**Background**

Farms with small, steep or wet fields can't always take a tractor and boom. They want a battery-powered crop-spraying drone, a multirotor that folds to travel on a pickup. A crew of two works it from a field edge, refilling it and changing its battery many times a day. We plan to build 300 a year.

**Goals**

- Carry 16 L of spray, 16 kg.
- Spray 3 L/min. A change of nozzle tips may be used to halve that.
- Run from a 44.4 V battery, to suit our customers' chargers. Hover fully loaded on 4.5 kW, and work for 12 minutes (0.2 h) on a charge.
- After losing one drive, keep enough balanced lift to carry the full machine down.
- Fold, unfold and change the battery without tools.
- Fill through an upright 150 mm funnel while the machine stands on the ground.

**Constraints**

- Empty mass with battery: 25 kg at most, for a two-person lift.
- Folded: within 1.2 x 1.2 m and 0.7 m high, to fit the load bed.
- In flight: no more than 2.7 m over the blade tips, for take-off from a 3 m farm track.
- Survive a fully loaded landing at 1 m/s on level ground.
- Withstand dust, fertiliser, pesticides and a daily rinse with a hose.
- Cost: 4,500 euros ex works including the battery, and no more than 40,000 euros of tooling in all.

The designer's answer:

## What 41 kg asks of the lift

At the mass limit the machine takes off at 25 + 16 = 41 kg, or 402 N. The span and the lost drive decide the number of rotors. With 50 mm between tips, a 2.7 m span allows:

| Rotors | Largest propeller | Disc area | After one drive fails |
|---|---|---|---|
| 4 | 1.09 m | 3.7 m² | two balanced rotors, no control of tilt about one axis |
| **6** | 0.87 m | 3.5 m² | four balanced rotors, 100 N each |
| 8 | 0.71 m | 3.2 m² | six balanced rotors, but two more arms and drives to buy |

Six it is. The folded width rules out the largest propeller, as shown below, and I take 762 mm. With rotors 815 mm from the centre and from each other, the tips pass 53 mm apart and the span is 2 x (815 + 381) = 2,392 mm.

## Folding six arms into a load bed

Swinging the arms sideways fails. The pivots stand 418 mm from the centre, so neighbours are also 418 mm apart, and each rotor is 397 mm from its pivot. A motor laid along the hexagon's side would hit the next hinge.

So the arms fold down. The pivots are 475 mm above the floor. A hanging motor mount reaches 397 + 45 = 442 mm below them and clears the ground by 33 mm. At this hub height, an 870 mm propeller would push the pivots out to about 520 mm and the folded width to 1.24 m. With 762 mm propellers it is 1,036 mm. The blades swing on their bolts and stow upward.

The pivot lies 25 mm under the tube's axis, so lift presses the upper joint faces together. The latch doesn't carry it.

- Full lift gives 127 N x 0.397 m = 50 N m at the pivot.
- With the faces bearing 40 mm above the pin, the pin takes 1,250 N. In double shear at 5.96 mm that is 22 MPa.
- A hand lever with two prongs draws a lug home on a ramp, and squeezes a 2.5 mm O-ring into a 2.2 mm groove. A ball plunger holds it shut. Loose screws or pins would need tools or get lost.

## Arms: aluminium or carbon tube

Carbon tube is lighter, but the cost aim speaks against it and the mass limit doesn't demand it. The inner tube is 6061, 34.9 mm across with a 1.7 mm wall. At the root clamp's mouth it sees 127 N x 663 mm / 1,406 mm³ = 60 MPa. The outer tube is 38.1 x 1.0 mm and sees 40 MPa where it leaves the hinge. At its cross-bolt hole the net section sees 50 MPa, about three times that at the hole's edge, still under 6061's yield of 276 MPa. Landing bends it harder, with up to 0.58 kg m x 154 m/s² = 89 N m at the pivot, so the hole has to be worked out for that and for fatigue.

## Drives without gears

An outrunner on each propeller saves a reducer.

| Each rotor | Needed | Available |
|---|---|---|
| Hover at 41 kg | 67 N, 2.3 N m | 2.5 N m rated |
| Full thrust, 4,200 rpm | 127 N, 4.3 N m | 4.5 N m peak |
| Current at 4.5 N m | 4.5 / 0.087 = 52 A | 80 A controller |

On 44.4 V I expect about 4,060 rpm and 119 N, to be tested. Hover comes within a tenth of the rated torque, so the motor's heat must be measured too. Three 12 x 24 x 6 mm bearings carry the shaft. Their inner rings are clamped through spacers, so the clamping force bypasses the balls.

Each 51 g blade pulls 0.051 kg x 0.18 m x (440 rad/s)² = 1.8 kN. Its 6.97 mm stainless journal, taken as a cantilever, sees 1,800 x 3.25 / 33.2 = 176 MPa. No thread lies in that bending zone.

## Tank under the hub, battery on the tank

A tank beside the hub would shift the balance as it empties. This one hangs below, with its contents centred 17 mm behind the hub's axis. Its ledges lie on four brackets on the landing gear's rails. The battery sits in a recess on top and slides out forwards once its strap and plugs are undone. The filler stands 245 mm behind the centre, which leaves a 150 mm funnel about 4 mm from the hub's skirt.

## Legs that must spring back

Taken as a 443 mm cantilever, a leg gives about 46 N/mm vertically. Landing at 1 m/s then peaks at 1 m/s x √(184,000 N/m x 41 kg) + 402 N = 3,150 N, or roughly 800 N a leg. That bends a 19.05 x 1.3 mm tube to 460 MPa at its socket. 6061 would stay bent. 7075, with a yield near 500 MPa, has 8 % in hand if all four feet share the load. That doesn't show that it springs back; a stronger tube has to be worked out. At the rails, 316 mm from the foot, it sees 460 x 316 / 443 = 330 MPa. A hole's edge would see about three times that and yield, so the leg has no hole there: a clamped collar under each rail tee bears the tank. The leg's bolt lies 25 mm inside its 37 mm socket, where the spare hole for the other hand sees about 460 x 12 / 37 x sin 49° = 110 MPa, and 340 MPa at its edge. The skids are 596 mm apart and 636 mm long.

The machine stops at 3,150 N / 41 kg = 77 m/s². Spray, tank and battery weigh about 24 kg, so each bracket and each collar bears 24 x 77 / 4 = 460 N.

- A collar's M4 screw, tightened to 2 N m, pulls with 2.5 kN. Friction then holds at least 2 x 0.15 x 2,500 = 750 N.
- A bracket's load hangs 30.5 mm beside the rail, which makes 14 N m. A 27 mm ring round the rail would see 14,000 / 24 = 580 MPa and yield. At 34 mm it sees 14,000 / 87 = 160 MPa.

## Making 300 a year

| Pieces | Material | Process | What it asks of the shape |
|---|---|---|---|
| Hinges, root clamps, motor mounts, levers, hub bars | 6061 | milled | pockets and slots open to a cutter; no castings to tool |
| Bells, bases, covers | 6061 | turned | round, with drilled patterns |
| Shafts, blade bolts, pins | stainless 303 | turned | round steps with close-fitting seats |
| Arm tubes, skids, rails, stalks | 6061 | sawn; all but the stalks drilled | straight stock tube with square ends |
| Legs | 7075 | sawn, drilled | one pattern for four corners |
| Hub plates, tank brackets, leg collars | 6061 | laser-cut; brackets and collars also drilled and tapped | flat outlines |
| Tank | HDPE, 3 mm | rotationally moulded | round edges, closed bosses over inserts |
| Canopy, skirt | ABS, 2 mm | vacuum-formed | 3° draft, open rims |
| Tube tees | PA6-GF30 | injection-moulded | split halves without side cores |
| Battery case | fabric-faced EVA foam | heat-formed | sloping walls |

Blow moulding would make a tank faster, but its tool doesn't pay at 300 a year. The tees do earn moulds: each machine has 20 halves, in six shapes.

Stators, magnet rings, blades, bearings, pump, nozzles, electronic modules and battery are bought. The distribution board is made for this machine.

## Leads inside, hoses outside

Each rotor's power and signal leads run inside the arm tubes, past nylon sleeves on the cross bolts. The 8 mm spray hoses follow the arms outside, with a loop at each hinge, so a leaking hose doesn't fill the tubes that hold the leads. Full thrust draws about 6 x 50 = 300 A through two 150 A plugs a pole, which is exactly their rating. Uneven sharing or an open lead would overload one, so larger plugs must be chosen.

## Assembly and service

Clamps and distribution board go on the lower plate. The arms, with motors and nozzles fitted, slide in to their shoulders, where locating screws set each rotor upright. The upper plate, skirt and landing gear follow. The tank slides on to its brackets, then come hoses, canopy, propellers and battery. A controller comes out with its mount's cover; its leads have loops and plugs.

## Check against the brief

| Target | Verdict |
|---|---|
| 16 L | to be tested; estimated 19.8 L to the brim |
| 3 L/min, and half | to be tested; six nozzles are rated 3.6 L/min at 3 bar, smaller tips go down to 1 L/min |
| 44.4 V | met: 12 cells x 3.7 V |
| 4.5 kW hover, 12 min | power probably missed: at 23.5 + 16 kg the shafts alone take 6 x 2.19 N m x 315 rad/s = 4.1 kW, which leaves 8 % for losses; time to be tested, with little reserve in the pack's 0.98 kWh if the tank stays full |
| One drive lost | to be tested; 100 N needed against 119 N expected, but that takes 3.4 N m, above the motor's rated 2.5 N m, and steering on four rotors is unproven; how long the windings bear it must be worked out against the descent |
| No tools | met: levers, strap and plugs |
| 150 mm funnel | to be tested; 4 mm clear at nominal sizes, which the moulded tank's tolerance may use up; filler and tank end must move back by that much |
| 25 kg empty | to be weighed; budget 22 kg, though the aluminium may bring it to 23.5 kg |
| Folded size | met: 1,036 x 947 x 573 mm, within 1,200 x 1,200 x 700 mm |
| 2.7 m span | met: 2,392 mm |
| 1 m/s landing | missed: the latch posts yield, and the legs come close to it; to be tested once changed |
| Dust, chemicals, rinsing | to be tested; anodised, stainless and plastic surfaces, O-ring at each controller bay. The hub is still open where the legs pass its skirt, and needs seals there or a coated distribution board |
| Cost and tooling | not costed; aluminium tube, the rotationally moulded tank and formed shells serve it, but parts and moulds have yet to be summed against 4,500 and 40,000 euros |

The landing is the weakest point, because of the latch posts. The arms are springy and an empty machine stops harder, so I count twice the 77 m/s². An arm has 0.58 kg m about its pivot and pulls on the latch 50 mm above it with 0.58 x 154 / 0.05 = 1.8 kN. The lever bears on its post at least 1.6 mm above the seat, which bends the 3.8 mm neck of a GNSS post to 1,800 x 1.6 / 5.4 = 530 MPa. Stainless 303 yields near 240 MPa, and the latch screws are hardly thicker. The battery bus has no fuse, because a blown one would drop the machine; a short is therefore limited only by pulling the plugs. Each hose reducer hangs between its hoses without a fixing, and needs a clip.

The model that follows has none of these changes yet. The first two hold up its release, the third only the inner tubes and blades:

1. Fuse each arm at the distribution board, so that a short there costs one drive, and each red lead at the pack, for shorts that stop every drive anyway. Work out the ratings, and the pack's short-circuit current that they must break; each lead's fuse must bear the full 300 A alone, in case the other lead opens in flight.
2. Size the latch posts for 154 m/s². Work out their thickness, their steel and how deep they sit in the hinge, and fit the lever round them. Work out a stronger leg tube too; then drop-test.
3. Test 813 mm propellers, on arms 51 mm longer: about 6 % less shaft power, which leaves 14 % for losses, still to be measured; 1,138 mm folded, 2,545 mm span. But hover torque comes near the motor's rating, and the controllers must hold full throttle to its 4.5 N m peak.

design.py (build123d, millimetres) builds the pieces and their assembly, and ends with product, the parts list, where each made piece names the folder of its shop programs. Its other words: bodies: what moves as one, the first standing still; joins: how the copies of a body hold; joints: a tree, each at 0 in the pose drawn; stops: copies that meet at the end of a range; followers: pushed along until they touch; cables: drawn only; order: each copy with the way it comes from, and how far; show: about six seconds of the product at work; carries: the load of its use; yearly: how many are made in a year; spec: the ratings, loads, sizes and flows of such a product; drives: what moves each axis; tools: tool points with their payload; balances: it walks, flies, swims or balances. Part 1 of 4:

FILE: design.py
"""Six-rotor folding crop sprayer, 16 L."""
import functools
from math import acos, atan2, copysign, cos, degrees, hypot, radians, sin, tan

from build123d import *


CLEAR = {3: 3.4, 4: 4.5, 5: 5.5}  # clearance holes by screw size
PITCH = {3: 0.5, 4: 0.7, 5: 0.8, 6: 1}
TAP_4, RELIEF = (10, 13), 1.6  # a blind M4 thread and its drilled hole; the groove behind a stud
LEAD = 0.5  # lead-in chamfer of bores and spigots
BLEND = 6.5  # between a sleeve and its ribs
SLIT = 1.5
UP = (Align.CENTER, Align.CENTER, Align.MIN)
DOWN = (Align.CENTER, Align.CENTER, Align.MAX)

# Arms, measured as in flight: x along the arm from the hub's centre, z up from the tube's axis
ARMS, ARM_Z, ROTOR_R = 6, 500, 815
JOINT_R, PIVOT_X, PIVOT_Z, FOLD = 424, -6, -25, 90  # the pivot lies behind and under the joint face
INNER_D, OUTER_D = 34.925, 38.1
INNER_WALL, OUTER_WALL = 1.7, 1.0
TUBE_START, CLOCK_HOLE = 95, 4.1  # the tubes stop on shoulders, and a screw's tip in the wall of each sets the rotor's axis upright

# Hinge: x from the joint face
INNER_LEN, INNER_SEAT, INNER_BORE, INNER_R, INNER_FLAT, INNER_FLANGE = 64, -24, 35.05, 19.3, 19, 13
OUTER_LEN, OUTER_SEAT, OUTER_BORE, OUTER_R, OUTER_FLAT, OUTER_FLANGE = 56, 12, 38.25, 20.9, 20.6, 10
FLANGE_W, FLANGE_SHOULDER, FLANGE_FOOT, PEDESTAL_W, PEDESTAL_Z = 44, 15, -21.2, 22, 26
RIB_Z, EAR_L, EAR_OUT, EAR_SPOT, SLIT_DEPTH = 6, 10, 3, 6.6, 30
INNER_PINCH, OUTER_PINCH, CROSS_X = (-47, 21), (49, 22.8), 38
WIRE_BORE, WIRE_EASE = 24, 1  # the leads slide over chamfers
BOLT_SLEEVE, INNER_SLEEVE_L, OUTER_SLEEVE_L = (4.3, 8), 30, 35  # nylon, between each cross bolt and the leads
RING_BORE, RING_CORD, RING_GROOVE = 29, 2.5, (3.4, 2.2)  # the shut joint squeezes a soft O-ring 29 x 2.5 by 12 %
FORK_W, FORK_ROOF, CHEEK_FOOT, TONGUE_W, TONGUE_TOP = 15.2, -INNER_FLAT, -30.7, 14, -19.3
HEEL_Z, HEEL_TOE, HEEL_BLEND, ANVIL_W = -50.5, 1, 5, 15  # the heel's bumper meets a flat under the sleeve when the arm hangs plumb
BUMPER_W, BUMPER_T, BUMPER_Z = 12.7, 5.8, -43.8  # takes the 5 J of an arm that is let fall
HEEL_X = PIVOT_X - (FORK_ROOF - PIVOT_Z) + BUMPER_T
PIN_HOLE, PIN_D, PIN_HEAD, PIN_SLOT, SHIM_T = 6, 5.96, (10, 3), (1.6, 1.5), 0.5

# Latch: radii about its post
LATCH_X, LUG_R, LUG_W, LUG_Z, LUG_FLOOR, LUG_EASE = -15, (32.5, 37.5), 12, 27, 21, 1
LEVER_Z, LEVER_H, LEVER_BOSS, LEVER_W, LEVER_R = PEDESTAL_Z + 1.6, 12, 20, 20, 43
PRONG_H, PRONG_R, PRONG_W, GROOVE_R, LEVER_WEB, LEVER_POCKET, LEVER_BORE = 5.4, 28.5, 8, (32, 37.6), 7.7, 12.7, 6.1
LEVER_STEP, LEVER_BACK = 5, (41, 16)  # above the step it is shorter and narrower than its nose
RAMP, RAMP_RISE = (3, 17), 1.7  # between these angles the outer prong draws the joint shut
LEVER_SWING, STOP_R, STOP_ANGLE, STOP_PIN, STOP_HOLE, STOP_NOTCH = 75, 8.5, 135, (3, 10), (2.98, 7), (6.6, 3)  # a dowel stops the lever shut and open
DETENT_R, DIMPLE, PLUNGER, PLUNGER_GAP, DETENT_BALL = 10.5, (2.8, 1), (6, 14), 0.2, 3.5  # a ball holds it shut against 15 N at its nose
SHOULDER_D, SHOULDER_L, STUD_L = 6, 10, 9.5  # ISO 7379 shoulder screw 6 x 10, M5, over a wave washer
POST_NECK, POST_H, POST_DISC, PUCK_D, PUCK_H = 10, 20.5, (30, 2.5), 49, 13.5
SPANNER_HOLES = [(10, 0), (-10, 0)]  # for a pin spanner

# Motor mount: x from the rotor's axis
MOUNT_D, MOUNT_Z, MOUNT_END, MOUNT_SEAT, SLEEVE_R, SLEEVE_END = 90, 11, -94, -52, 21, 46
MOUNT_NECK, MOUNT_EAR, MOUNT_PINCH, MOUNT_PINCH_Y, SPOT_D = (-66, 24), 28.5, (-84, -75), 24, 7.5
BAY_D, BAY_ROOF, PASSAGE_D, PILOT_D = 78, 8, 13, 28  # the leads' passage stays clear of the cover's O-ring
MOUNT_CLOCK, CLOCK_SPOT = (-59, 25.5), 8.5  # the locating screw's seat
PHASE_X, PHASE_D, PHASE_LEAD = 31, 11, (3.2, 2.3)  # way of the three phase leads; their size and distance from its middle
BAY_LEADS = [(4.2, 2.5, -1.4), (4.2, -2.5, -1.4), (2.5, 0, 2.8)]  # size, y and z of the leads in the passage
COVER_D, COVER_RIM, COVER_PCD, COVER_DISH, COVER_FLOOR, COVER_PAD = 90, -14, 84, (72, -19), (68, -16.5), (42, -22)
COVER_SPIGOT, COVER_GROOVE = -6, (75.5, -9.6, -7.6)  # for an O-ring 75 x 1.5
COVER_EDGE = 0.3  # the rim is broken where a hand meets it
LAMP_X, LAMP_HOLE, COVER_TAP = -29, 7, (8.5, 11)

# Motor: 78 x 18 stator, 36 slots, 42 poles, 110 rpm/V
BASE_D, BASE_TOP, BASE_STEP, BASE_BOSS, BASE_PCD, BASE_FOOT = 84, 14, (50, 21), (32, 41), 40, 8
BEARING, BEARING_Z, BASE_BORE = (12, 24, 6), (8, 29, 35), 21  # 6901
BEARING_SEAT, JOURNAL = 24.03, 11.98  # the inner rings slide on and are clamped; the outer rings are bonded, and stay fast in a hot base
SEAT_FLOAT = 0.2  # the lower ring stands clear of its shoulder and cures where the spacer puts it, so that no error of length loads the balls
STATOR_D, STATOR_Z, YOKE, SLOTS, END_TURN = 78, (21, 39), (50, 56), 36, 3.5
POLES, AIR_GAP, MAGNET_T, RING_D, RING_Z = 42, 0.5, 1.8, 85.5, (20, 44.5)
BELL_D, BELL_Z, BELL_PAD, BELL_BORE, BELL_SEAT, PROP_HOLE = 88, (12, 47), (40, 50), 12.97, 13.01, 11
SHAFT_HEAD, SHAFT_TAP, SPACER_D, SPACER_BORE, COLLAR_D, COLLAR_T = (16, 2), (11, 14), 15.5, 12.1, 18, 3

# Propeller: a pair of bought 30 x 9 inch folding blades of carbon laminate; each pulls 1.8 kN at 4200 rpm
PROP_R, BLADE_PIVOT, EYE_R, ROOT_T, WASHER_T, BLADE_HOLE = 381, 40, 10, 4.5, 1, 5.1
BOLT_BORE, BOLT_SEAT, BOLT_HEAD, BOLT_L = 7, 7.02, (9, 2.5), 25  # the shouldered blade bolt is pressed into the hub bar, H7/s6
BOLT_JOURNAL, EYE_BORE, BOLT_SPIGOT = 6.97, 7.2, 2  # it is plain in the blade's eye and on into the strap
BAR_W, BAR_T, BAR_FOOT, BAR_RECESS, BLOCK_X, STRAP_T, STRAP_SLOT = 16, 8, 4, 2.3, 24, 3.04, (9, 25, 4)
BLOCK_Z = BAR_T + ROOT_T + 2 * WASHER_T
BOLT_SHOULDER = BLOCK_Z - 0.2  # lets the nut squeeze the washers by 0.2 at most
BOLT_THREAD = BOLT_SHOULDER + BOLT_SPIGOT
BLADE_Z = BELL_PAD[1] + BAR_T + WASHER_T + ROOT_T / 2
BLADE_SWING, BLADE_EDGE, BLADE_CONE = 114, 0.8, (16, 1.5)  # from that span the blade rises at that angle, and passes over the GNSS pucks
# Span, chord, pitch, thickness: a rotor lifts 62 N with 2.1 N m at 2950 rpm, and 127 N with 4.3 N m at 4200 rpm
BLADE = [(0, 14, 0, 4.0), (7, 17, 0, 4.0), (16, 24, 2, 4.1), (28, 30, 8, 4.2), (44, 37, 15, 4.3), (64, 42, 19, 4.3), (90, 45, 20, 4.2),
         (120, 47, 18.5, 4.0), (150, 46, 16.5, 3.8), (180, 44, 14.5, 3.5), (210, 41, 13, 3.2), (240, 37, 12, 2.9), (270, 32, 11, 2.6),
         (298, 27, 10, 2.3), (320, 22, 9.3, 2.0), (333, 18, 9, 1.8), (339, 14, 9, 1.6), (PROP_R - BLADE_PIVOT, 9, 9, 1.4)]

# Nozzle stalk
SMALL_D, SMALL_WALL = 19.05, 1.0
SOCKET_FLANGE, SOCKET_BOSS, SOCKET_PCD, SOCKET_BORE = (40, 5), (26, 22), 32, 19.2
STALK_LEAN, STALK_TOP, STALK_L = 4, 2, 130

# Hub
CLAMP_R, CLAMP_W, CLAMP_H, CLAMP_POST, CLAMP_SCREW, CLAMP_SLEEVE = (97, 147), 57.15, 50, 9.5, 23.5, 39
CLAMP_L = CLAMP_R[1] - CLAMP_R[0] + CLAMP_POST
CLAMP_SHOULDER, CLAMP_BOSS = 30, (10, 24)
PLATE_T, PLATE, HATCH = 2.28, (163, 158), 69
WINDOW, HEAD_HOLE = [(22, 102), (38, 148)], 9
LOWER_Z, UPPER_Z = ARM_Z - CLAMP_H / 2 - PLATE_T, ARM_Z + CLAMP_H / 2
SHELL_T, SEAM, NOTCH_D, PANEL_W, PANEL_DEEP = 2, 2, 40, 84, 2
SKIRT_GAP, SKIRT_DIMPLE, SKIRT_SCREW_R = 2.5, (17, 9), 157  # the skirt hangs clear of the plate's screw heads on six dimples
SKIRT_Z, RIM = LOWER_Z - SKIRT_GAP - SHELL_T, (172, 168)  # rim: distance of the arm faces and of the faces between them
SHELL_DRAFT, SHELL_CORNER, SKIRT_EDGE, EAVE_Z = 3, 12, 4, 528
CROWN = [(EAVE_Z, 170.6, 166.6, 170.6, 166.6), (532, 169, 165, 169, 165), (535, 163, 160.5, 164.5, 161), (537.5, 146, 150, 156.5, 152),
         (541, 126, 137, 148, 143), (547, 113, 127, 140, 135), (556, 104, 119, 132, 127), (564, 97, 112, 124, 119),
         (568.5, 90, 105, 116, 111), (570, 82, 96, 107, 102)]  # height, then the distance of the faces at 0, 30, 60 and 90 degrees
CANOPY_Z, GASKET_W, GASKET_T = CROWN[-1][0], 5, 3
HUB_SPACER, POST_AF, CANOPY_POST_R, CANOPY_POST_H = (28.575, 12.7), 7.938, 86, CANOPY_Z - SHELL_T - UPPER_Z - PLATE_T
MAIN_LEAD, GROMMET_BORE, GROMMET_HOLE, GROMMET_D, GROMMET_LIP = 6.5, 8.5, 12, 15, 1.5
LEAD_HOLES = [(-13, -148), (13, -148), (-13, -130), (13, -130)]
SIDE_HOLES = [(-92, -53), (92, -53)]
INDICATOR_Z, INDICATOR_HOLE = 485, 6.5
BOARD_R, BOARD_TAB, BOARD_T, BOARD_POST, BOARD_SCREW_R, SOCKET_R = 60, (60, 86), 3, 16, 58, 38
BOARD_Z = LOWER_Z + PLATE_T + BOARD_POST
XT60, XT30, AUX_X, AUX_Y = (15.5, 8.2, 13, 14, 7.2, 2), (10, 5.2, 10, 8, 5, 4), 9, 50  # plug pairs: wide, high, socket, grip, pitch, pin
MR60, BAY_PLUG_X = (20, 8, 13, 14, 6.5, 2), (12, -10)
POLES_AT, LEAD_PITCH, LEAD_PAD_HOLE, XT60_HOLE, XT30_HOLE = [(-13, -76), (13, -76)], 7, 4.4, 2.7, 1.9  # plus and minus: a slot for the two leads of each
LEAD_PADS = [(x + s * LEAD_PITCH / 2, y) for x, y in POLES_AT for s in (-1, 1)]

# Landing gear
LEG_R, LEG_LEAN, LEG_RAKE, LEG_SEAT, LEG_HOLE = 141, 21, 10, 18, 37
LEG_WALL = 1.3
LEG_COLLAR = (26, 8, 17)  # across, lip, and its screw's distance from the leg's axis
LEG_HEAD, LEG_SLEEVE, LEG_BORE, LEG_SCREWS, LEG_TAP, LEG_BOLT = (32, 14), (25, 55), 19.2, 8.5, (11.7, 13), 30
LEG_SECTION = [(0, 8), (LEG_HEAD[0] / 2, 8), (LEG_HEAD[0] / 2, -LEG_HEAD[1]), (LEG_SLEEVE[0] / 2, -LEG_HEAD[1] - 6), (LEG_SLEEVE[0] / 2, -LEG_SLEEVE[1]),
               (LEG_BORE / 2 + LEAD, -LEG_SLEEVE[1]), (LEG_BORE / 2, LEAD - LEG_SLEEVE[1]), (LEG_BORE / 2, -LEG_SEAT), (0, -LEG_SEAT)]
LEG_TILT = degrees(acos(cos(radians(LEG_LEAN)) * cos(radians(LEG_RAKE))))
FOAM_D, FOAM_BORE, FOAM_L, SKID_L, RAIL_Z, BRACE_Z = 29, 18, 120, 636, 305, 88
SKID_Z = FOAM_D / 2
TEE_R, TEE_RUN, TEE_BRANCH, TEE_GAP, TEE_TUBE = 12.5, 22, 44, 0.3, 21
TEE_POST, TEE_EAR, TEE_EAR_D, TEE_EAR_H, TEE_PILOT = 15, (36, 14), 8, 7, 2.4
TEE_SHOULDER, PIP_D, PIP_H, PIP_HOLE, PIP_IN = 16.2, 4, 1.5, 4.2, 12  # the tubes end on a shoulder, and pips in their holes take the load
RAIL_ANGLE, BRACE_ANGLE = 90 - LEG_RAKE, degrees(acos(sin(radians(LEG_LEAN)) * cos(radians(LEG_RAKE))))
SKID_TEE, RAIL_TEE, BRACE_TEE = (RAIL_ANGLE, False), (RAIL_ANGLE, True), (BRACE_ANGLE, True)  # a tee that grips a leg has an ear on its far side too

# Tank: its three outlines
TANK_WALL, TANK_EDGE, TANK_LIP, TANK_TOP, TANK_X, TANK_FRONT, TANK_BACK, SUMP_Z = 3, 12, 6.5, 358, 172, -175, 312, 143
TANK_END = [(30, SUMP_Z), (108, 154), (150, 195), (TANK_X, 248), (TANK_X, 288), (134, TANK_TOP)]
TANK_PLAN = [(122, TANK_FRONT), (TANK_X + 10, -118), (TANK_X + 10, 70), (62, TANK_BACK)]
TANK_SIDE = [(TANK_FRONT - 5, 166), (-122, SUMP_Z), (-40, SUMP_Z), (TANK_BACK + 5, 262)]
TANK_BROW = (281, 14)  # the end wall leans back above this height, by this much
SEAT_Z, SEAT_X, SEAT_FLARE, SEAT_BACK, SEAT_CHAMFER, SEAT_EDGE = 333, 78, 33, 90, 18, 7
BEAD_R, BEAD_DEEP, BEAD_L = 30, 7, 280  # stiffens the sloping floor
GROOVE_W, GROOVE_Z, GROOVE_BACK = 40, 300, -110
FILLER_Y, FILLER_HOLE, OUTLET_Y, OUTLET_HOLE = 245, 82, -82, 30  # the filler stands behind the hub, with room for an upright 150 mm funnel
INSERT = {5: (8, 12, 10), 4: (7, 10, 8)}  # by thread: across, long, threaded; moulded into closed bosses, so that no fixing pierces the wall
LEDGE_X, LEDGE_Z, LEDGE_FRONT, LEDGE_SCREW = 142, 270, -80, 156  # a step along either side lies on the brackets
BRACKET_Y, BRACKET_RING, BRACKET_T, BRACKET_WEB, BRACKET_FOOT, BRACKET_PINCH = 52, 34, 9.53, 10, 8, 18
PUMP_Y, PUMP_FEET, PUMP_FOOT_T, PORT_Z, PORT_X = TANK_FRONT - 32, (38, (261, 214)), 5, 160, 45
PUMP_FOOT_HOLE, PUMP_WASHER = 5.8, (4.3, 9, 1.5)  # the feet take the 1.5 by which the tank's moulded-in inserts stray, and a thick washer bridges each hole

# Battery case: height over the seat, half width, half length
CASE_Y, CASE_T, CASE_CORNER, CASE_FOOT, ZIP_Z = -38, 2, 16, 5, (59, 65)
TRAY = [(0, 76, 122), (26, 92.5, 127), (36, 99.5, 128.5), (ZIP_Z[0], 102, 130)]
LID = [(ZIP_Z[1], 101, 130), (86, 97.5, 128), (97, 93, 125), (102, 87, 120), (103, 80, 114)]
CASE_LEAD_HOLE, CASE_END_HOLE = (0, -104, 26), (-16, 22, 14)  # they pass the pack's plugs
PACK_Y, PACK_STOP, PACK_STOP_X = 14, (36, 26, 12), 44  # two foam stops keep a bay free in front of the pack for its leads
KEEPER_Z, KEEPER_W = 77, 12  # a loop on either side of the lid keeps the case from sliding out under its strap
PACK, STRAP_Y, STRAP_W, STRAP_THICK = (136, 205, 91), -32, 25, 1.5
BUCKLE, BUCKLE_FROM = (28, 31, 10), 22  # along the strap from the zip
PAD = (100, 160, 12)  # the lid squeezes its pad to 8 on the pack

POSE = [(-15, 2, 1, -2), (-40, -8, -1, -3), (-35, 8, -2, -3), (-25, -3, 2, -1), (-60, -10, 0.5, -3.5), (-38, 5, 2.8, -6.5)]


# ---------------------------------------------------------------- sketches that several pieces share

def outline(points, plane=Plane.XY):
    with BuildSketch(plane) as s:
        with BuildLine():
            Polyline(*points, close=True)
        make_face()
    return s.sketch


def lathe(points):
    """A half section (radius, z), to revolve about Z."""
    return outline(points, Plane.XZ)


def blind_thread(d, threaded, drilled):
    """The room of a tapped blind hole, from z = 0 down."""
    core = (d - PITCH[d]) / 2
    return turned([(0, 0), (d / 2, 0), (d / 2, -threaded), (core, -threaded), (core, -drilled), (0, -drilled)])


def turned(points):
    with BuildPart() as p:
        revolve(lathe(points))
    return p.part


def both_sides(half):
    return half + [(-x, y) for x, y in reversed(half)]


def polar(r, angle):
    return r * cos(radians(angle)), r * sin(radians(angle))


def twelve_sides(z, faces, corner):
    """The hub's outline at one height, from the distances of its faces at 0, 30, 60 and 90 degrees."""
    d = [faces[(0, 1, 2, 3, 2, 1)[k % 6]] for k in range(13)]
    corners = [Vector(d[k], (d[k + 1] - d[k] * cos(radians(30))) * 2).rotate(Axis.Z, 30 * k) for k in range(12)]
    with BuildSketch(Plane.XY.offset(z)) as s:
        Polygon(*[(c.X, c.Y) for c in corners], align=None)
        fillet(s.vertices(), corner)
    return s.sketch


def sleeve_section(x, r, flat, rib, rib_z, top=None, under=None):
    """A clamping sleeve across the arm: a round with side ribs, and ribs (width, height) above and under it."""
    with BuildSketch(Plane.YZ.offset(x)) as s:
        Circle(r)
        Rectangle(2 * r, 2 * flat, mode=Mode.INTERSECT)
        Rectangle(2 * rib, 2 * rib_z)
        for size, side in ((top, Align.MIN), (under, Align.MAX)):
            if size:
                Rectangle(*size, align=(Align.CENTER, side))
        fillet([v for v in s.vertices() if abs(hypot(v.X, v.Y) - r) < 0.001 and abs(v.Y) < flat - 0.01], BLEND)
    return s.sketch


def flange_section(x, foot, neck, top):
    """Its shoulders slope up to a neck (half width, height)."""
    half = [(FLANGE_W / 2, foot), (FLANGE_W / 2, FLANGE_SHOULDER), neck, (neck[0], top)]
    with BuildSketch(Plane.YZ.offset(x)) as s:
        Polygon(*both_sides(half), align=None)
        fillet(s.vertices().group_by(Axis.Y)[2], BLEND)
    return s.sketch


def ear_plan(x0, x1, waist, pinch):
    """What stays of a sleeve's ribs, seen from above: a waist, and an ear for each pinch screw."""
    x, y = pinch
    flank = y + EAR_OUT - waist
    half = [(x0 - 20, waist), (x - EAR_L / 2 - 1.5 * flank, waist), (x - EAR_L / 2, y + EAR_OUT), (x + EAR_L / 2, y + EAR_OUT), (x + EAR_L / 2 + 1.5 * flank, waist), (x1 + 20, waist)]
    with BuildSketch(Plane.XY.offset(-40)) as s:
        Polygon(*[(px, -py) for px, py in half], *reversed(half), align=None)
        fillet([v for v in s.vertices() if abs(abs(v.Y) - waist) < 0.01 and x0 - 19 < v.X < x1 + 19], BLEND)
    return s.sketch


def blade_rise(span):
    return max(span - BLADE_CONE[0], 0) * tan(radians(BLADE_CONE[1]))


def aerofoil(span, chord, pitch, thick, hand):
    """A blunt-edged section of a blade; the leading edge is the higher one."""
    shape = [(0.5, 0), (0.44, 0.5), (0.33, 0.85), (0.15, 1), (-0.1, 0.85), (-0.32, 0.45), (-0.5, 0)]
    camber = min(pitch, 6) / 6 * 0.55
    place = lambda y, z: Vector(span, hand * y * chord, z).rotate(Axis.X, hand * pitch) + Vector(0, 0, blade_rise(span))
    top = [place(y, BLADE_EDGE / 2 + f * (thick - BLADE_EDGE) * (1 + camber) / 2) for y, f in shape]
    low = [place(y, -BLADE_EDGE / 2 - f * (thick - BLADE_EDGE) * (1 - camber) / 2) for y, f in reversed(shape)]
    steps = list(range(len(shape)))
    return Face(Wire([Edge.make_spline(top, parameters=steps), Edge.make_line(top[-1], low[0]),
                      Edge.make_spline(low, parameters=steps), Edge.make_line(low[-1], top[0])]))


def hull_of(rounds):
    """The outline of a band drawn tight round two circles (x, y, radius)."""
    (xa, ya, ra), (xb, yb, rb) = rounds
    way, spread = degrees(atan2(yb - ya, xb - xa)), degrees(acos((ra - rb) / hypot(xb - xa, yb - ya)))
    on = lambda c, a: (c[0] + polar(c[2], way + a)[0], c[1] + polar(c[2], way + a)[1])
    a, b = rounds
    with BuildSketch() as s:
        with BuildLine():
            ThreePointArc(on(a, spread), on(a, 180), on(a, -spread))
            Line(on(a, -spread), on(b, -spread))
            ThreePointArc(on(b, -spread), on(b, 0), on(b, spread))
            Line(on(b, spread), on(a, spread))
        make_face()
    return s.sketch


# ---------------------------------------------------------------- places

def on_arms(points):
    return [tuple(Vector(*p).rotate(Axis.Z, 60 * k))[:2] for k in range(ARMS) for p in points]


def on_axis(point, way):
    return Location(Plane(point, z_dir=way))


CORNERS = [(1, -1), (1, 1), (-1, 1), (-1, -1)]  # front right, rear right, rear left, front left
FLIP = Rot(180, 0, 0)


def leg_way(sx, sy):
    lean, rake = radians(LEG_LEAN), radians(LEG_RAKE)
    return Vector(sx * sin(lean) * cos(rake), sy * sin(rake), -cos(lean) * cos(rake))


def leg_at(sx, sy, z):
    x, y = polar(LEG_R, 30)
    return Vector(sx * x, sy * y, LOWER_Z) + leg_way(sx, sy) * ((z - LOWER_Z) / leg_way(sx, sy).Z)


def leg_out(sx, sy):
    return Vector(leg_way(sx, sy).X, leg_way(sx, sy).Y, 0).normalized()


def leg_across(sx, sy):
    """The axis of a leg's pip holes: square to the leg and to the skids."""
    return leg_way(sx, sy).cross(Vector(0, 1, 0)).normalized() * sx


LEG_L = (leg_at(1, 1, SKID_Z) - leg_at(1, 1, LOWER_Z)).length - LEG_SEAT - TEE_TUBE
LEG_RAIL, LEG_PIPS = (leg_at(1, 1, RAIL_Z) - leg_at(1, 1, LOWER_Z)).length - LEG_SEAT, [LEG_L - PIP_IN]  # from its top
LEG_TWIST = abs(90 - leg_across(1, 1).get_angle(leg_out(1, 1).rotate(Axis.Z, 90)))  # of the leg in its socket, to one side or the other
RAIL_X, SKID_X = leg_at(1, 1, RAIL_Z).X, leg_at(1, 1, SKID_Z).X
RAIL_L, BRACE_L = 2 * (leg_at(1, 1, RAIL_Z).Y - TEE_TUBE), 2 * (leg_at(1, 1, BRACE_Z).X - TEE_TUBE)
INNER_L, OUTER_L = JOINT_R + INNER_SEAT - TUBE_START, ROTOR_R + MOUNT_SEAT - JOINT_R - OUTER_SEAT
CLAMP_HOLES = on_arms([(r, s * CLAMP_SCREW) for r in CLAMP_R for s in (1, -1)])
SPACER_HOLES = [tuple(leg_at(*c, LOWER_Z) + leg_out(*c) * s * LEG_SCREWS)[:2] for c in CORNERS for s in (1, -1)]
LEG_HOLES = [tuple(leg_at(*c, SKIRT_Z + SHELL_T / 2))[:2] for c in CORNERS]
SKID_PIPS = [SKID_L / 2 + s * leg_at(1, 1, SKID_Z).Y for s in (1, -1)]
CLOCK_SPOTS, SKIRT_SCREWS = on_arms([(sum(CLAMP_R) / 2, 0)]), on_arms([(SKIRT_SCREW_R, 0)])
POST_HOLES = [polar(CANOPY_POST_R, a) for a in (30, 150, 210, 330)]
BOARD_HOLES = [polar(BOARD_SCREW_R, a) for a in (30, 150, 210, 330)]
BASE_HOLES = [polar(BASE_PCD / 2, 45 + 90 * k) for k in range(4)]
COVER_HOLES = [polar(COVER_PCD / 2, 45 + 90 * k) for k in range(4)]
STALK_HOLES = [polar(SOCKET_PCD / 2, 45 + 90 * k) for k in range(4)]
PROP_HOLES = [(sx * PROP_HOLE, sy * PROP_HOLE) for sx, sy in CORNERS]
MOUNT_HOLES = [(x, s * MOUNT_PINCH_Y) for x in MOUNT_PINCH for s in (1, -1)]
BRACKET_SEATS = [on_axis((sx * LEDGE_SCREW, sy * BRACKET_Y, LEDGE_Z), (0, 0, -1)) for sx, sy in CORNERS]
PUMP_SEATS = [on_axis((s * PUMP_FEET[0], TANK_FRONT, z), (0, -1, 0)) for z in PUMP_FEET[1] for s in (1, -1)]
INSERTS = {5: BRACKET_SEATS, 4: PUMP_SEATS}
INDICATOR_Y = -(RIM[1] - PANEL_DEEP - (ARM_Z - SEAM / 2 - INDICATOR_Z) * tan(radians(SHELL_DRAFT)))


# ---------------------------------------------------------------- hub

def make_lower_plate():
    with BuildPart() as p:
        extrude(twelve_sides(0, PLATE * 2, SHELL_CORNER), PLATE_T)
        for d, points in ((CLEAR[4], CLAMP_HOLES), (CLEAR[3], BOARD_HOLES), (CLEAR[5], SPACER_HOLES), (3, SKIRT_SCREWS)):
            with Locations(*points):
                Hole(d / 2)
        with BuildSketch():  # room for the grommets in the skirt's floor
            with Locations((0, (LEAD_HOLES[0][1] + LEAD_HOLES[2][1]) / 2 - 10)):
                RectangleRounded(44, 56, 8)
            with Locations(*SIDE_HOLES):
                Circle(GROMMET_D / 2 + 1)
        extrude(amount=PLATE_T, mode=Mode.SUBTRACT)
    return p.part


def make_upper_plate():
    with BuildPart() as p:
        extrude(twelve_sides(0, PLATE * 2, SHELL_CORNER), PLATE_T)
        with BuildSketch() as hatch:  # the board tilts out through it
            RegularPolygon(HATCH, 6, major_radius=False, rotation=30)
            fillet(hatch.vertices(), 10)
        extrude(amount=PLATE_T, mode=Mode.SUBTRACT)
        with BuildSketch() as windows:  # over the modules and over the battery leads
            with PolarLocations(0, 2):
                Polygon(*both_sides(WINDOW), align=None)
            fillet(windows.vertices(), 5)
        extrude(amount=PLATE_T, mode=Mode.SUBTRACT)
        for d, points in ((CLEAR[4], CLAMP_HOLES + POST_HOLES), (CLEAR[5], SPACER_HOLES), (HEAD_HOLE, CLOCK_SPOTS)):
            with Locations(*points):
                Hole(d / 2)
    return p.part


def make_root_clamp():
    """A square sleeve along X with four posts between the plates; the two screws on the slit side pinch the tube, and one in the boss locates it."""
    waist, screws = CLAMP_L - 2 * CLAMP_POST, [(sx * (CLAMP_L - CLAMP_POST) / 2, sy * CLAMP_SCREW, CLAMP_H / 2) for sx, sy in CORNERS]
    with BuildPart() as p:
        with BuildSketch():
            Rectangle(CLAMP_L, CLAMP_W)
            with Locations((0, CLAMP_SLEEVE), (0, -CLAMP_SLEEVE)):
                RectangleRounded(waist, CLAMP_SLEEVE, BLEND, mode=Mode.SUBTRACT)
        extrude(amount=CLAMP_H / 2, both=True)
        with Locations(Pos(0, 0, CLAMP_SLEEVE / 2), FLIP * Pos(0, 0, CLAMP_SLEEVE / 2)):
            Box(CLAMP_L, 2 * CLAMP_SCREW - CLAMP_POST, CLAMP_H, align=UP, mode=Mode.SUBTRACT)
            Box(waist, CLAMP_W, CLAMP_H, align=UP, mode=Mode.SUBTRACT)
        Cylinder(CLAMP_BOSS[0] / 2, CLAMP_BOSS[1], align=UP)
        revolve(tube_seat(CLAMP_L / 2, TUBE_START - sum(CLAMP_R) / 2, INNER_BORE), Axis.X, mode=Mode.SUBTRACT)
        Cylinder(CLAMP_SHOULDER / 2, CLAMP_L, rotation=(0, 90, 0), mode=Mode.SUBTRACT)
        with Locations((0, 0, CLAMP_BOSS[1])):
            Hole(2, CLAMP_BOSS[1])
        with Locations((0, CLAMP_W / 2)):
            Box(CLAMP_L, CLAMP_W, SLIT, mode=Mode.SUBTRACT)
        with Locations(*screws):
            CounterBoreHole(2, CLEAR[4] / 2, CLAMP_H / 2)
    return p.part


def make_hub_spacer():
    """Stands over a leg; the leg socket's two screws pass through it and both plates."""
    with BuildPart() as p:
        Box(*HUB_SPACER, CLAMP_H, align=UP)
        with Locations((LEG_SCREWS, 0), (-LEG_SCREWS, 0)):
            Hole(CLEAR[5] / 2)
    return p.part


def make_canopy_post():
    with BuildPart() as p:
        with BuildSketch():
            RegularPolygon(POST_AF / 2, 6, major_radius=False)
        extrude(amount=CANOPY_POST_H)
        with Locations(Pos(0, 0, CANOPY_POST_H), FLIP):
            add(blind_thread(4, *TAP_4), mode=Mode.SUBTRACT)
    return p.part


def wall_faces(side, z, inset):
    """The distances of the shell's drafted faces at a height; side is 1 above the seam and -1 under it."""
    back = inset + (side * (z - ARM_Z) - SEAM / 2) * tan(radians(SHELL_DRAFT))
    return [d - back for d in RIM * 2]


@functools.cache
def panels(side, inset):
    """The sunk panel of each face between the arms."""
    with BuildPart() as p:
        for k in range(ARMS):
            sections = []
            for z in (ARM_Z - side * 8, ARM_Z + side * 45):
                x = RIM[1] - PANEL_DEEP - inset - (side * (z - ARM_Z) - SEAM / 2) * tan(radians(SHELL_DRAFT))
                y = PANEL_W / 2 - 2 * PANEL_DEEP + inset / 4
                sections.append(outline([(x, y), (x + 5, y + 10), (x + 5, -y - 10), (x, -y)], Plane.XY.offset(z).rotated((0, 0, 30 + 60 * k))))
            loft(sections, ruled=True)
    return p.part


@functools.cache
def canopy_body(inset=0, past=0):
    """The canopy as a solid, or with an inset the room inside it."""
    rim, sections = ARM_Z + SEAM / 2 - past, []
    for k, (z, *faces) in enumerate(CROWN):
        a, b = CROWN[max(k - 1, 0)], CROWN[min(k + 1, len(CROWN) - 1)]
        slope = atan2(b[0] - a[0], (sum(a[1:]) - sum(b[1:])) / 4) if 0 < k < len(CROWN) - 1 else radians(0 if k else 90)
        sections.append(twelve_sides(z - inset * cos(slope), [d - inset * sin(slope) for d in faces], SHELL_CORNER + 2 * k - inset * sin(slope)))
    with BuildPart() as p:
        loft([twelve_sides(rim, wall_faces(1, rim, inset), SHELL_CORNER - inset), sections[0]], ruled=True)
        loft(sections)
        add(panels(1, inset), mode=Mode.SUBTRACT)
    return p.part


@functools.cache
def skirt_body(inset=0, past=0):
    rim, floor = ARM_Z - SEAM / 2 + past, SKIRT_Z + inset
    with BuildPart() as p:
        loft([twelve_sides(z, wall_faces(-1, z, inset), SHELL_CORNER - inset) for z in (floor, rim)], ruled=True)
        add(panels(-1, inset), mode=Mode.SUBTRACT)
        chamfer(p.edges().group_by(Axis.Z)[0], (SKIRT_EDGE - inset) * 0.4)
        with Locations(*[(x, y, floor) for x, y in SKIRT_SCREWS]):
            Cone(*[d / 2 + 0.3 * inset for d in SKIRT_DIMPLE], SKIRT_GAP, align=UP, mode=Mode.SUBTRACT)
    return p.part


@functools.cache
def arm_notches():
    with BuildPart() as p:
        with Locations((0, 0, ARM_Z)):
            with PolarLocations(RIM[0], ARMS):
                Cylinder(NOTCH_D / 2, 30, rotation=(0, 90, 0))
    return p.part


def make_canopy():
    with BuildPart() as p:
        add(canopy_body())
        add(canopy_body(SHELL_T, 0.5), mode=Mode.SUBTRACT)
        add(arm_notches(), mode=Mode.SUBTRACT)
        with Locations(*[(x, y, CANOPY_Z) for x, y in POST_HOLES]):
            Hole(CLEAR[4] / 2, 5)
    return p.part


SKIRT_HOLES = [(LEG_HOLE, LEG_HOLES), (CLEAR[3], SKIRT_SCREWS), (GROMMET_HOLE, LEAD_HOLES + SIDE_HOLES)]


def make_skirt():
    """It hangs on six screws of its own; the leg sockets pass freely through its floor"""
    with BuildPart() as p:
        add(skirt_body())
        add(skirt_body(SHELL_T, 0.5), mode=Mode.SUBTRACT)
        add(arm_notches(), mode=Mode.SUBTRACT)
        for d, points in SKIRT_HOLES:
            with Locations(*[(x, y, LOWER_Z + 1) for x, y in points]):
                Hole(d / 2, 8)
        with Locations(on_axis((0, INDICATOR_Y - 1, INDICATOR_Z), (0, -1, 0))):
            Hole(INDICATOR_HOLE / 2, 5)
    return p.part


def make_rim_gasket():
    """From one arm's grommet to the next; it is squeezed in the seam."""
    def edge(inset):
        arm, end, panel = RIM[0] - inset, RIM[1] - inset, PANEL_W / 2 + inset / 4
        half = [(end - PANEL_DEEP, panel - 2 * PANEL_DEEP), (end, panel), (end, (arm - end * cos(radians(30))) * 2 - 0.5),
                tuple(Vector(arm, -NOTCH_D / 2 - 3).rotate(Axis.Z, 30))[:2]]
        return [(x, -y) for x, y in reversed(half)] + half
    with BuildPart() as p:
        extrude(outline(edge(0.3) + edge(0.3 + GASKET_W)[::-1]), GASKET_T / 2, both=True)
    return p.part


def make_distribution_board():
    with BuildPart() as p:
        with BuildSketch() as s:
            RegularPolygon(BOARD_R, 6, major_radius=False, rotation=30)
            Rectangle(*BOARD_TAB, align=(Align.CENTER, Align.MAX))
            with Locations(*POLES_AT):
                SlotCenterToCenter(LEAD_PITCH, LEAD_PAD_HOLE, mode=Mode.SUBTRACT)
        extrude(amount=BOARD_T)
        with Locations(*BOARD_HOLES):
            Hole(1.6)
        with Locations(*on_arms([(SOCKET_R, XT60[4] / 2), (SOCKET_R, -XT60[4] / 2)])):
            Hole(XT60_HOLE / 2)
        with Locations(*[(x + s * XT30[4] / 2, AUX_Y) for x in (AUX_X, -AUX_X) for s in (1, -1)]):
            Hole(XT30_HOLE / 2)
    return p.part


# ---------------------------------------------------------------- arm

def make_inner_tube():
    with BuildPart() as p:
        with BuildSketch(Plane.YZ):
            Circle(INNER_D / 2)
            Circle(INNER_D / 2 - INNER_WALL, mode=Mode.SUBTRACT)
        extrude(amount=INNER_L)
        with Locations((JOINT_R - CROSS_X - TUBE_START, 0)):
            Hole(CLEAR[4] / 2)
        with Locations((sum(CLAMP_R) / 2 - TUBE_START, 0, INNER_D / 2)):
            Hole(CLOCK_HOLE / 2, INNER_D / 2)
    return p.part


def make_outer_tube():
    with BuildPart() as p:
        with BuildSketch(Plane.YZ):
            Circle(OUTER_D / 2)
            Circle(OUTER_D / 2 - OUTER_WALL, mode=Mode.SUBTRACT)
        extrude(amount=OUTER_L)
        with Locations((CROSS_X - OUTER_SEAT, 0)):
            Hole(CLEAR[4] / 2)
        with Locations(on_axis((OUTER_L + MOUNT_CLOCK[0] - MOUNT_SEAT, OUTER_D / 2, 0), (0, 1, 0))):
            Hole(CLOCK_HOLE / 2, OUTER_D / 2)
    return p.part


def tube_seat(mouth, seat, bore):
    """A half section about X: the bore of a clamping sleeve, with its lead-in."""
    way = 1 if seat > mouth else -1
    return outline([(mouth, 0), (mouth, bore / 2 + LEAD), (mouth + way * LEAD, bore / 2), (seat, bore / 2), (seat, 0)])


def wire_way(start, end):
    """A half section about X: the leads' bore, chamfered at both ends."""
    r, mouth = WIRE_BORE / 2, WIRE_BORE / 2 + WIRE_EASE
    return outline([(start, 0), (start, mouth), (start + WIRE_EASE, r), (end - WIRE_EASE, r), (end, mouth), (end, 0)])


def make_inner_hinge():
    x, y = INNER_PINCH
    flank = polar(INNER_R, degrees(atan2(-INNER_FLAT, ANVIL_W / 2) + acos(INNER_R / hypot(INNER_FLAT, ANVIL_W / 2))))
    with BuildPart() as p:
        extrude(sleeve_section(-INNER_LEN, INNER_R, INNER_FLAT, y + EAR_OUT, RIB_Z), INNER_LEN + INNER_SEAT)
        extrude(sleeve_section(INNER_SEAT, INNER_R, INNER_FLAT, y + EAR_OUT, RIB_Z, (PEDESTAL_W, PEDESTAL_Z)), -INNER_SEAT - INNER_FLANGE)
        extrude(outline(both_sides([(ANVIL_W / 2, -INNER_FLAT), flank]), Plane.YZ.offset(-INNER_LEN)), INNER_LEN - INNER_FLANGE)
        extrude(flange_section(-INNER_FLANGE, CHEEK_FOOT, (PEDESTAL_W / 2, 22), PEDESTAL_Z), INNER_FLANGE)
        fillet(p.faces().sort_by(Axis.Z)[0].edges().filter_by(Axis.Y), -PIVOT_X)
        extrude(ear_plan(-INNER_LEN, 0, FLANGE_W / 2, INNER_PINCH), 80, mode=Mode.INTERSECT)
        revolve(tube_seat(-INNER_LEN, INNER_SEAT, INNER_BORE), Axis.X, mode=Mode.SUBTRACT)
        revolve(wire_way(INNER_SEAT, 0), Axis.X, mode=Mode.SUBTRACT)
        with BuildSketch(Plane.YZ):  # groove of the damping ring
            Circle((RING_BORE + RING_CORD + RING_GROOVE[0]) / 2)
            Circle((RING_BORE + RING_CORD - RING_GROOVE[0]) / 2, mode=Mode.SUBTRACT)
        extrude(amount=-RING_GROOVE[1], mode=Mode.SUBTRACT)
        with Locations((0, 0, FORK_ROOF)):
            Box(3 * INNER_FLANGE, FORK_W, 20, align=DOWN, mode=Mode.SUBTRACT)
        with Locations(on_axis((PIVOT_X, 0, PIVOT_Z), (0, 1, 0))):
            Hole(PIN_HOLE / 2)
        with Locations((-INNER_LEN, 0)):
            Box(2 * SLIT_DEPTH, 60, SLIT, mode=Mode.SUBTRACT)
        with Locations((x, y, RIB_Z), (x, -y, RIB_Z)):
            Cylinder(EAR_SPOT / 2, 20, align=UP, mode=Mode.SUBTRACT)
            CounterBoreHole(1.5, CLEAR[3] / 2, RIB_Z, 3 * RIB_Z)
        with Locations((-CROSS_X, 0)):
            Hole(CLEAR[4] / 2)
        with Locations((LATCH_X, 0, PEDESTAL_Z)):
            Hole(2.5, PEDESTAL_Z)
            for spot, (d, depth) in ((polar(STOP_R, STOP_ANGLE), STOP_HOLE), ((DETENT_R, 0), DIMPLE)):
                with Locations(spot):
                    Hole(d / 2, depth)
    return p.part


def make_outer_hinge():
    """Only the lug and a neck as narrow stand as high as the lever's prongs, so that a lever left aside holds nothing."""
    x, y = OUTER_PINCH
    lug_end, corner = LATCH_X + LUG_R[1], LATCH_X + LUG_R[1] * sin(acos(LUG_W / 2 / LUG_R[1])) - LUG_EASE
    with BuildPart() as p:
        extrude(sleeve_section(lug_end, OUTER_R, OUTER_FLAT, y + EAR_OUT, RIB_Z), OUTER_LEN - lug_end)
        extrude(sleeve_section(OUTER_FLANGE, OUTER_R, OUTER_FLAT, y + EAR_OUT, RIB_Z, (LUG_W, LUG_Z)), lug_end - OUTER_FLANGE)
        with BuildSketch(Plane.XY.offset(LUG_FLOOR)):  # the lug is an arc about the latch's post
            with Locations((OUTER_FLANGE, 0)):
                Rectangle(30, 30, align=(Align.MIN, Align.CENTER))
            with Locations((LATCH_X, 0)):
                Circle(LUG_R[1], mode=Mode.SUBTRACT)
                Circle(LUG_R[0])
            for side in (1, -1):  # chamfers lead its ends on to the ramp
                Polygon(*[(corner + dx, side * (LUG_W / 2 + dy)) for dx, dy in ((-4, 4), (4, -4), (4, 4))][::side], align=None)
        extrude(amount=LUG_Z, mode=Mode.SUBTRACT)
        extrude(flange_section(0, FLANGE_FOOT, (LUG_W / 2, LUG_FLOOR), LUG_Z), OUTER_FLANGE)
        extrude(ear_plan(0, OUTER_LEN, FLANGE_W / 2, OUTER_PINCH), 80, mode=Mode.INTERSECT)
        with BuildSketch(Plane.XZ) as tongue:
            Polygon((HEEL_X, HEEL_Z), (HEEL_TOE, HEEL_Z), (OUTER_FLANGE, PIVOT_Z - 1), (OUTER_FLANGE, TONGUE_TOP), (PIVOT_X, TONGUE_TOP), (HEEL_X, PIVOT_Z), align=None)
            with Locations((PIVOT_X, PIVOT_Z)):
                Circle(TONGUE_TOP - PIVOT_Z)
            fillet(tongue.vertices().filter_by(lambda v: abs(v.X - HEEL_X) < 0.01 and HEEL_Z + 1 < v.Y < PIVOT_Z - 1), HEEL_BLEND)
        extrude(amount=TONGUE_W / 2, both=True)
        fillet([e for e in p.edges().filter_by(Axis.X) if abs(e.center().Z - FLANGE_FOOT) < 0.01 and abs(e.center().Y) < TONGUE_W], 3.5)
        revolve(tube_seat(OUTER_LEN, OUTER_SEAT, OUTER_BORE), Axis.X, mode=Mode.SUBTRACT)
        revolve(wire_way(0, OUTER_SEAT), Axis.X, mode=Mode.SUBTRACT)
        with Locations(on_axis((PIVOT_X, 0, PIVOT_Z), (0, 1, 0))):
            Hole(PIN_HOLE / 2)
        with Locations((OUTER_LEN, 0)):
            Box(2 * SLIT_DEPTH, 60, SLIT, mode=Mode.SUBTRACT)
        with Locations((x, y, RIB_Z), (x, -y, RIB_Z)):
            Cylinder(EAR_SPOT / 2, 20, align=UP, mode=Mode.SUBTRACT)
            CounterBoreHole(1.5, CLEAR[3] / 2, RIB_Z, 3 * RIB_Z)
        with Locations((CROSS_X, 0)):
            Hole(CLEAR[4] / 2)
    return p.part


def make_pivot_pin():
    r, (head, high), end = PIN_D / 2, PIN_HEAD, -FLANGE_W + 0.1
    with BuildPart() as p:
        revolve(lathe([(0, high), (head / 2 - LEAD, high), (head / 2, high - LEAD), (head / 2, 0), (r, 0), (r, end + 0.3), (r - 0.3, end), (0, end)]))
        with Locations(Pos(0, 0, end) * FLIP):
            add(blind_thread(4, *TAP_4), mode=Mode.SUBTRACT)
        with Locations((0, 0, high)):
            Box(head, *PIN_SLOT, align=DOWN, mode=Mode.SUBTRACT)
    return p.part


def make_latch_lever():
    """The groove under its nose takes the outer half's lug; a ramp on the outer prong draws the joint shut."""
    with BuildPart() as p:
        with BuildSketch(Plane.XY.offset(-PRONG_H)) as plan:
            Rectangle(LEVER_R, LEVER_W, align=(Align.MIN, Align.CENTER))
            Circle(LEVER_R, mode=Mode.INTERSECT)
            fillet(plan.vertices().group_by(Axis.X)[-1], 2)
            Circle(LEVER_BOSS / 2)
        extrude(amount=PRONG_H + LEVER_STEP)
        with BuildSketch(Plane.XY.offset(LEVER_STEP)) as back:
            Rectangle(*LEVER_BACK, align=(Align.MIN, Align.CENTER))
            Circle(LEVER_BACK[0], mode=Mode.INTERSECT)
            Circle(LEVER_BOSS / 2)
            fillet(back.vertices().filter_by(lambda v: 1 < v.X < LEVER_BOSS / 2), 5)
        extrude(amount=LEVER_H - LEVER_STEP)
        with BuildSketch():
            Circle(GROOVE_R[1])
            Polygon((0, 0), polar(GROOVE_R[1], RAMP[0]), polar(GROOVE_R[1] + RAMP_RISE, RAMP[1]), align=None)
        extrude(amount=-PRONG_H, mode=Mode.SUBTRACT)
        with BuildSketch():  # the inner prong
            Rectangle(LEVER_R, PRONG_W, align=(Align.MIN, Align.CENTER))
            Circle(GROOVE_R[0], mode=Mode.INTERSECT)
            Circle(PRONG_R, mode=Mode.SUBTRACT)
        extrude(amount=-PRONG_H)
        with BuildSketch() as notch:  # its ends meet the stop pin
            ends = [Vector(LEVER_BOSS, s * STOP_PIN[0] / 2).rotate(Axis.Z, a) for s, a in ((-1, STOP_ANGLE), (1, STOP_ANGLE + LEVER_SWING))]
            root = polar(-STOP_PIN[0] / 2 / sin(radians(LEVER_SWING / 2)), STOP_ANGLE + LEVER_SWING / 2)
            Polygon(root, *[(end.X, end.Y) for end in ends], align=None)
            Circle(STOP_NOTCH[0], mode=Mode.SUBTRACT)
            fillet(notch.vertices().filter_by(lambda v: hypot(v.X, v.Y) < STOP_R), 1.6)
        extrude(amount=STOP_NOTCH[1], mode=Mode.SUBTRACT)
        with Locations((DETENT_R, 0)):
            Hole(PLUNGER[0] / 2)
        with Locations((0, 0, LEVER_H)):
            CounterBoreHole(LEVER_BORE / 2, LEVER_POCKET / 2, LEVER_H - LEVER_WEB)
    return p.part


def make_gnss_post():
    """Takes the place of the latch's shoulder screw on the two front arms."""
    (disc, t), r = POST_DISC, SHOULDER_D / 2 - 0.02
    with BuildPart() as p:
        revolve(lathe([(0, POST_H), (disc / 2, POST_H), (disc / 2, POST_H - t), (POST_NECK / 2, POST_H - t), (POST_NECK / 2, SHOULDER_L), (r, SHOULDER_L),
                       (r, 0), (1.9, 0), (1.9, -RELIEF), (2.5, -RELIEF), (2.5, -STUD_L + LEAD), (2.5 - LEAD, -STUD_L), (0, -STUD_L)]))
        with Locations(*SPANNER_HOLES):
            Hole(1.5)
    return p.part

def make_motor_mount():
    """The tube's clamp and the controller's bay in one; the motor stands on its roof."""
    (neck_x, neck_y), ear_end = MOUNT_NECK, MOUNT_PINCH[1] + 6
    flank = polar(MOUNT_D / 2, degrees(atan2(neck_y, neck_x) - acos(MOUNT_D / 2 / hypot(neck_x, neck_y))))
    with BuildPart() as p:
        extrude(sleeve_section(MOUNT_END, SLEEVE_R, SLEEVE_R + 1, MOUNT_EAR + 20, MOUNT_Z), MOUNT_D / 2 - MOUNT_END)
        with BuildSketch(Plane.XY.offset(-30)) as plan:
            half = [(MOUNT_END, SLEEVE_R + 2), (MOUNT_PINCH[0] - 6, MOUNT_EAR), (ear_end, MOUNT_EAR), (neck_x + 4, neck_y + 3), flank]
            Polygon(*[(x, -y) for x, y in half], *reversed(half), align=None)
            fillet([v for v in plan.vertices() if abs(v.X - neck_x - 4) < 0.01], BLEND)
            Circle(MOUNT_D / 2)
        extrude(amount=60, mode=Mode.INTERSECT)
        with Locations(Pos(0, 0, MOUNT_Z), Pos(0, 0, -MOUNT_Z) * FLIP):
            Cylinder(SLEEVE_END, 20, align=UP, mode=Mode.SUBTRACT)
        with Locations((0, 0, BAY_ROOF)):
            Cylinder(BAY_D / 2, 30, align=DOWN, mode=Mode.SUBTRACT)
        with Locations((0, 0, -MOUNT_Z)):
            Cone(BAY_D / 2 + LEAD, BAY_D / 2, LEAD, align=UP, mode=Mode.SUBTRACT)
        revolve(tube_seat(MOUNT_END, MOUNT_SEAT, OUTER_BORE), Axis.X, mode=Mode.SUBTRACT)
        with Locations(on_axis((MOUNT_END, 0, 0), (-1, 0, 0))):
            Hole(PASSAGE_D / 2, -MOUNT_END - 25)
        with Locations(on_axis((*MOUNT_CLOCK, 0), (0, 1, 0))):
            Cylinder(CLOCK_SPOT / 2, 10, align=UP, mode=Mode.SUBTRACT)
            Hole(2, MOUNT_CLOCK[1])
        with Locations((MOUNT_END, 0)):
            Box(2 * SLIT_DEPTH, 70, SLIT, mode=Mode.SUBTRACT)
        with Locations(*[(x, y, MOUNT_Z) for x, y in MOUNT_HOLES]):
            Cylinder(SPOT_D / 2, 20, align=UP, mode=Mode.SUBTRACT)
            CounterBoreHole(2, CLEAR[4] / 2, MOUNT_Z, 3 * MOUNT_Z)
        Hole(PILOT_D / 2)
        with Locations(*BASE_HOLES):
            Hole(CLEAR[4] / 2)
        with Locations((PHASE_X, 0)):
            Hole(PHASE_D / 2)
        with Locations(*[Pos(x, y, -MOUNT_Z) * FLIP for x, y in COVER_HOLES]):
            add(blind_thread(3, *COVER_TAP), mode=Mode.SUBTRACT)
    return p.part


def make_mount_cover():
    """Closes the bay, cools the controller and carries the stalk."""
    r, (dish, dish_z), (well, floor), (pad, pad_z), (root, g0, g1) = BAY_D / 2 - 0.05, COVER_DISH, COVER_FLOOR, COVER_PAD, COVER_GROOVE
    with BuildPart() as p:
        revolve(lathe([(0, pad_z), (pad / 2, pad_z), (pad / 2, dish_z), (dish / 2, dish_z), (dish / 2 + 2.5, COVER_RIM), (COVER_D / 2, COVER_RIM),
                       (COVER_D / 2, -MOUNT_Z), (r, -MOUNT_Z), (r, g0), (root / 2, g0), (root / 2, g1), (r, g1), (r, COVER_SPIGOT - LEAD),
                       (r - LEAD, COVER_SPIGOT), (well / 2 + 1.5, COVER_SPIGOT), (well / 2, floor), (0, floor)]))
        chamfer(p.edges().filter_by(GeomType.CIRCLE).group_by(SortBy.RADIUS)[-1].sort_by(Axis.Z)[0], COVER_EDGE)
        with Locations(*COVER_HOLES):
            Hole(CLEAR[3] / 2)
        with Locations(*STALK_HOLES):
            Hole(1.5)
        with Locations((LAMP_X, 0)):
            Hole(LAMP_HOLE / 2)
    return p.part


def make_motor_base():
    (step, step_z), (boss, top), seat, pilot = BASE_STEP, BASE_BOSS, BEARING_SEAT / 2, PILOT_D / 2 - 0.03
    low, high = BEARING_Z[0] + BEARING[2] + SEAT_FLOAT, BEARING_Z[1]
    with BuildPart() as p:
        revolve(lathe([(seat + 0.3, BASE_FOOT), (pilot - 0.3, BASE_FOOT), (pilot, BASE_FOOT + 0.3), (pilot, MOUNT_Z), (BASE_D / 2, MOUNT_Z), (BASE_D / 2, BASE_TOP),
                       (step / 2, BASE_TOP), (step / 2, step_z), (boss / 2 - 0.02, step_z), (boss / 2 - 0.02, top - LEAD), (boss / 2 - 0.02 - LEAD, top),
                       (seat + 0.3, top), (seat, top - 0.3), (seat, high), (BASE_BORE / 2, high), (BASE_BORE / 2, low), (seat, low), (seat, BASE_FOOT + 0.3)]))
        with Locations(*BASE_HOLES):
            Hole(2)
        with Locations((PHASE_X, 0)):
            Hole(PHASE_D / 2)
    return p.part


def make_motor_bell():
    (rim, top), (pad, pad_z), bore, roof, r = BELL_Z, BELL_PAD, RING_D / 2 + 0.03, RING_Z[1], BELL_BORE / 2
    with BuildPart() as p:
        revolve(lathe([(r, roof), (bore, roof), (bore, rim + 0.3), (bore + 0.3, rim), (BELL_D / 2, rim), (BELL_D / 2, top - 1), (BELL_D / 2 - 1, top),
                       (pad / 2, top), (pad / 2, pad_z), (r + 0.3, pad_z), (r, pad_z - 0.3)]))
        with Locations(*PROP_HOLES):
            Hole(1.5)
    return p.part


def make_motor_shaft():
    """The journal passes freely through the bell, which is pressed on the step under the head; the head centres the hub bar."""
    (head, high), r, seat, top, step, foot = SHAFT_HEAD, JOURNAL / 2, BELL_SEAT / 2, BELL_PAD[1], RING_Z[1] + 0.2, BEARING_Z[0] + 0.5
    with BuildPart() as p:
        revolve(lathe([(0, top + high), (head / 2 - 0.53, top + high), (head / 2 - 0.03, top + high - LEAD), (head / 2 - 0.03, top), (seat, top),
                       (seat, step + LEAD), (r, step), (r, foot + LEAD), (r - LEAD, foot), (0, foot)]))
        with Locations(Pos(0, 0, foot) * FLIP):
            add(blind_thread(5, *SHAFT_TAP), mode=Mode.SUBTRACT)
    return p.part


def make_bell_spacer():
    with BuildPart() as p:
        Cylinder(SPACER_D / 2, RING_Z[1] - BASE_BOSS[1], align=UP)
        Hole(SPACER_BORE / 2)
    return p.part


def make_bearing_spacer():
    """Takes the collar's clamping force from one inner ring to the next, past the balls."""
    with BuildPart() as p:
        Cylinder(SPACER_D / 2, BEARING_Z[1] - BEARING_Z[0] - BEARING[2], align=UP)
        Hole(SPACER_BORE / 2)
    return p.part


def make_shaft_collar():
    """Its lip bears on the lower bearing's inner ring alone."""
    with BuildPart() as p:
        Cylinder(SPACER_D / 2, 1, align=DOWN)
        with Locations((0, 0, -1)):
            Cylinder(COLLAR_D / 2, COLLAR_T - 1, align=DOWN)
        Hole(CLEAR[5] / 2)
    return p.part


def bar_plan():
    with BuildSketch() as s:
        Rectangle(2 * BLADE_PIVOT, BAR_W)
        with Locations((BLADE_PIVOT, 0), (-BLADE_PIVOT, 0)):
            Circle(EYE_R)
        fillet(s.vertices().filter_by(lambda v: abs(abs(v.Y) - BAR_W / 2) < 0.01), 4)
    return s.sketch


def make_hub_bar():
    with BuildPart() as p:
        with BuildSketch() as foot:
            add(bar_plan())
            Circle(BELL_PAD[0] / 2)
            fillet(foot.vertices().filter_by(lambda v: abs(hypot(v.X, v.Y) - BELL_PAD[0] / 2) < 0.01 and abs(v.Y) > 1), 4)
        extrude(amount=BAR_FOOT)
        extrude(bar_plan(), BAR_T)
        with BuildSketch():  # the block's corners stop the blades
            RectangleRounded(2 * BLOCK_X, BAR_W, 1)
        extrude(amount=BLOCK_Z)
        Cylinder(SHAFT_HEAD[0] / 2, BAR_RECESS, align=UP, mode=Mode.SUBTRACT)
        Hole(1.5)
        with Locations(*PROP_HOLES):
            Hole(CLEAR[3] / 2)
        with Locations(Pos(BLADE_PIVOT, 0) * FLIP, Pos(-BLADE_PIVOT, 0) * FLIP):
            CounterSinkHole(BOLT_BORE / 2, BOLT_BORE / 2 + LEAD, counter_sink_angle=90)
    return p.part


def make_blade_bolt():
    """The journal takes the blade's pull. The seat keeps the bolt from turning, so that the nut alone sets the blade's friction."""
    (head, high), seat, r = BOLT_HEAD, BOLT_SEAT / 2, BOLT_JOURNAL / 2
    with BuildPart() as p:
        revolve(lathe([(0, -high), (head / 2 - LEAD, -high), (head / 2, LEAD - high), (head / 2, 0), (seat, 0), (seat, BAR_T - LEAD), (r, BAR_T),
                       (r, BOLT_SHOULDER - 0.2), (r - 0.2, BOLT_SHOULDER), (2.5, BOLT_SHOULDER), (2.5, BOLT_L - LEAD), (2.5 - LEAD, BOLT_L), (0, BOLT_L)]))
    return p.part


def make_hub_strap():
    x0, x1, w = STRAP_SLOT
    with BuildPart() as p:
        with BuildSketch():
            add(bar_plan())
            with Locations(((x0 + x1) / 2, 0), (-(x0 + x1) / 2, 0)):
                SlotOverall(x1 - x0, w, mode=Mode.SUBTRACT)
        extrude(amount=STRAP_T)
        Hole(CLEAR[3] / 2)
        with Locations((BLADE_PIVOT, 0), (-BLADE_PIVOT, 0)):
            Hole(BLADE_HOLE / 2)
    return p.part


@functools.cache
def blade_body(hand):
    with BuildPart() as p:
        loft([aerofoil(*row, hand) for row in BLADE])
        revolve(lathe([(0, -ROOT_T / 2), (EYE_R - 0.1, -ROOT_T / 2), (EYE_R, -0.5), (EYE_R, 0.5), (EYE_R - 0.1, ROOT_T / 2), (0, ROOT_T / 2)]))
    return p.part


def make_blade_ccw():
    with BuildPart() as p:
        add(blade_body(1))
        Hole(EYE_BORE / 2)
    return p.part


def make_blade_cw():
    with BuildPart() as p:
        add(blade_body(-1))
        Hole(EYE_BORE / 2)
    return p.part


STALK = Pos(0, 0, -SOCKET_BOSS[1] / 2) * Rot(0, -STALK_LEAN, 0) * Pos(0, 0, SOCKET_BOSS[1] / 2)  # the stalk's axis in its socket


def make_stalk_socket():
    with BuildPart() as p:
        Cylinder(SOCKET_FLANGE[0] / 2, SOCKET_FLANGE[1], align=DOWN)
        Cylinder(SOCKET_BOSS[0] / 2, SOCKET_BOSS[1], align=DOWN)
        with Locations(STALK):
            Hole(SOCKET_BORE / 2)
        with Locations(*STALK_HOLES):
            Hole(CLEAR[3] / 2)
    return p.part
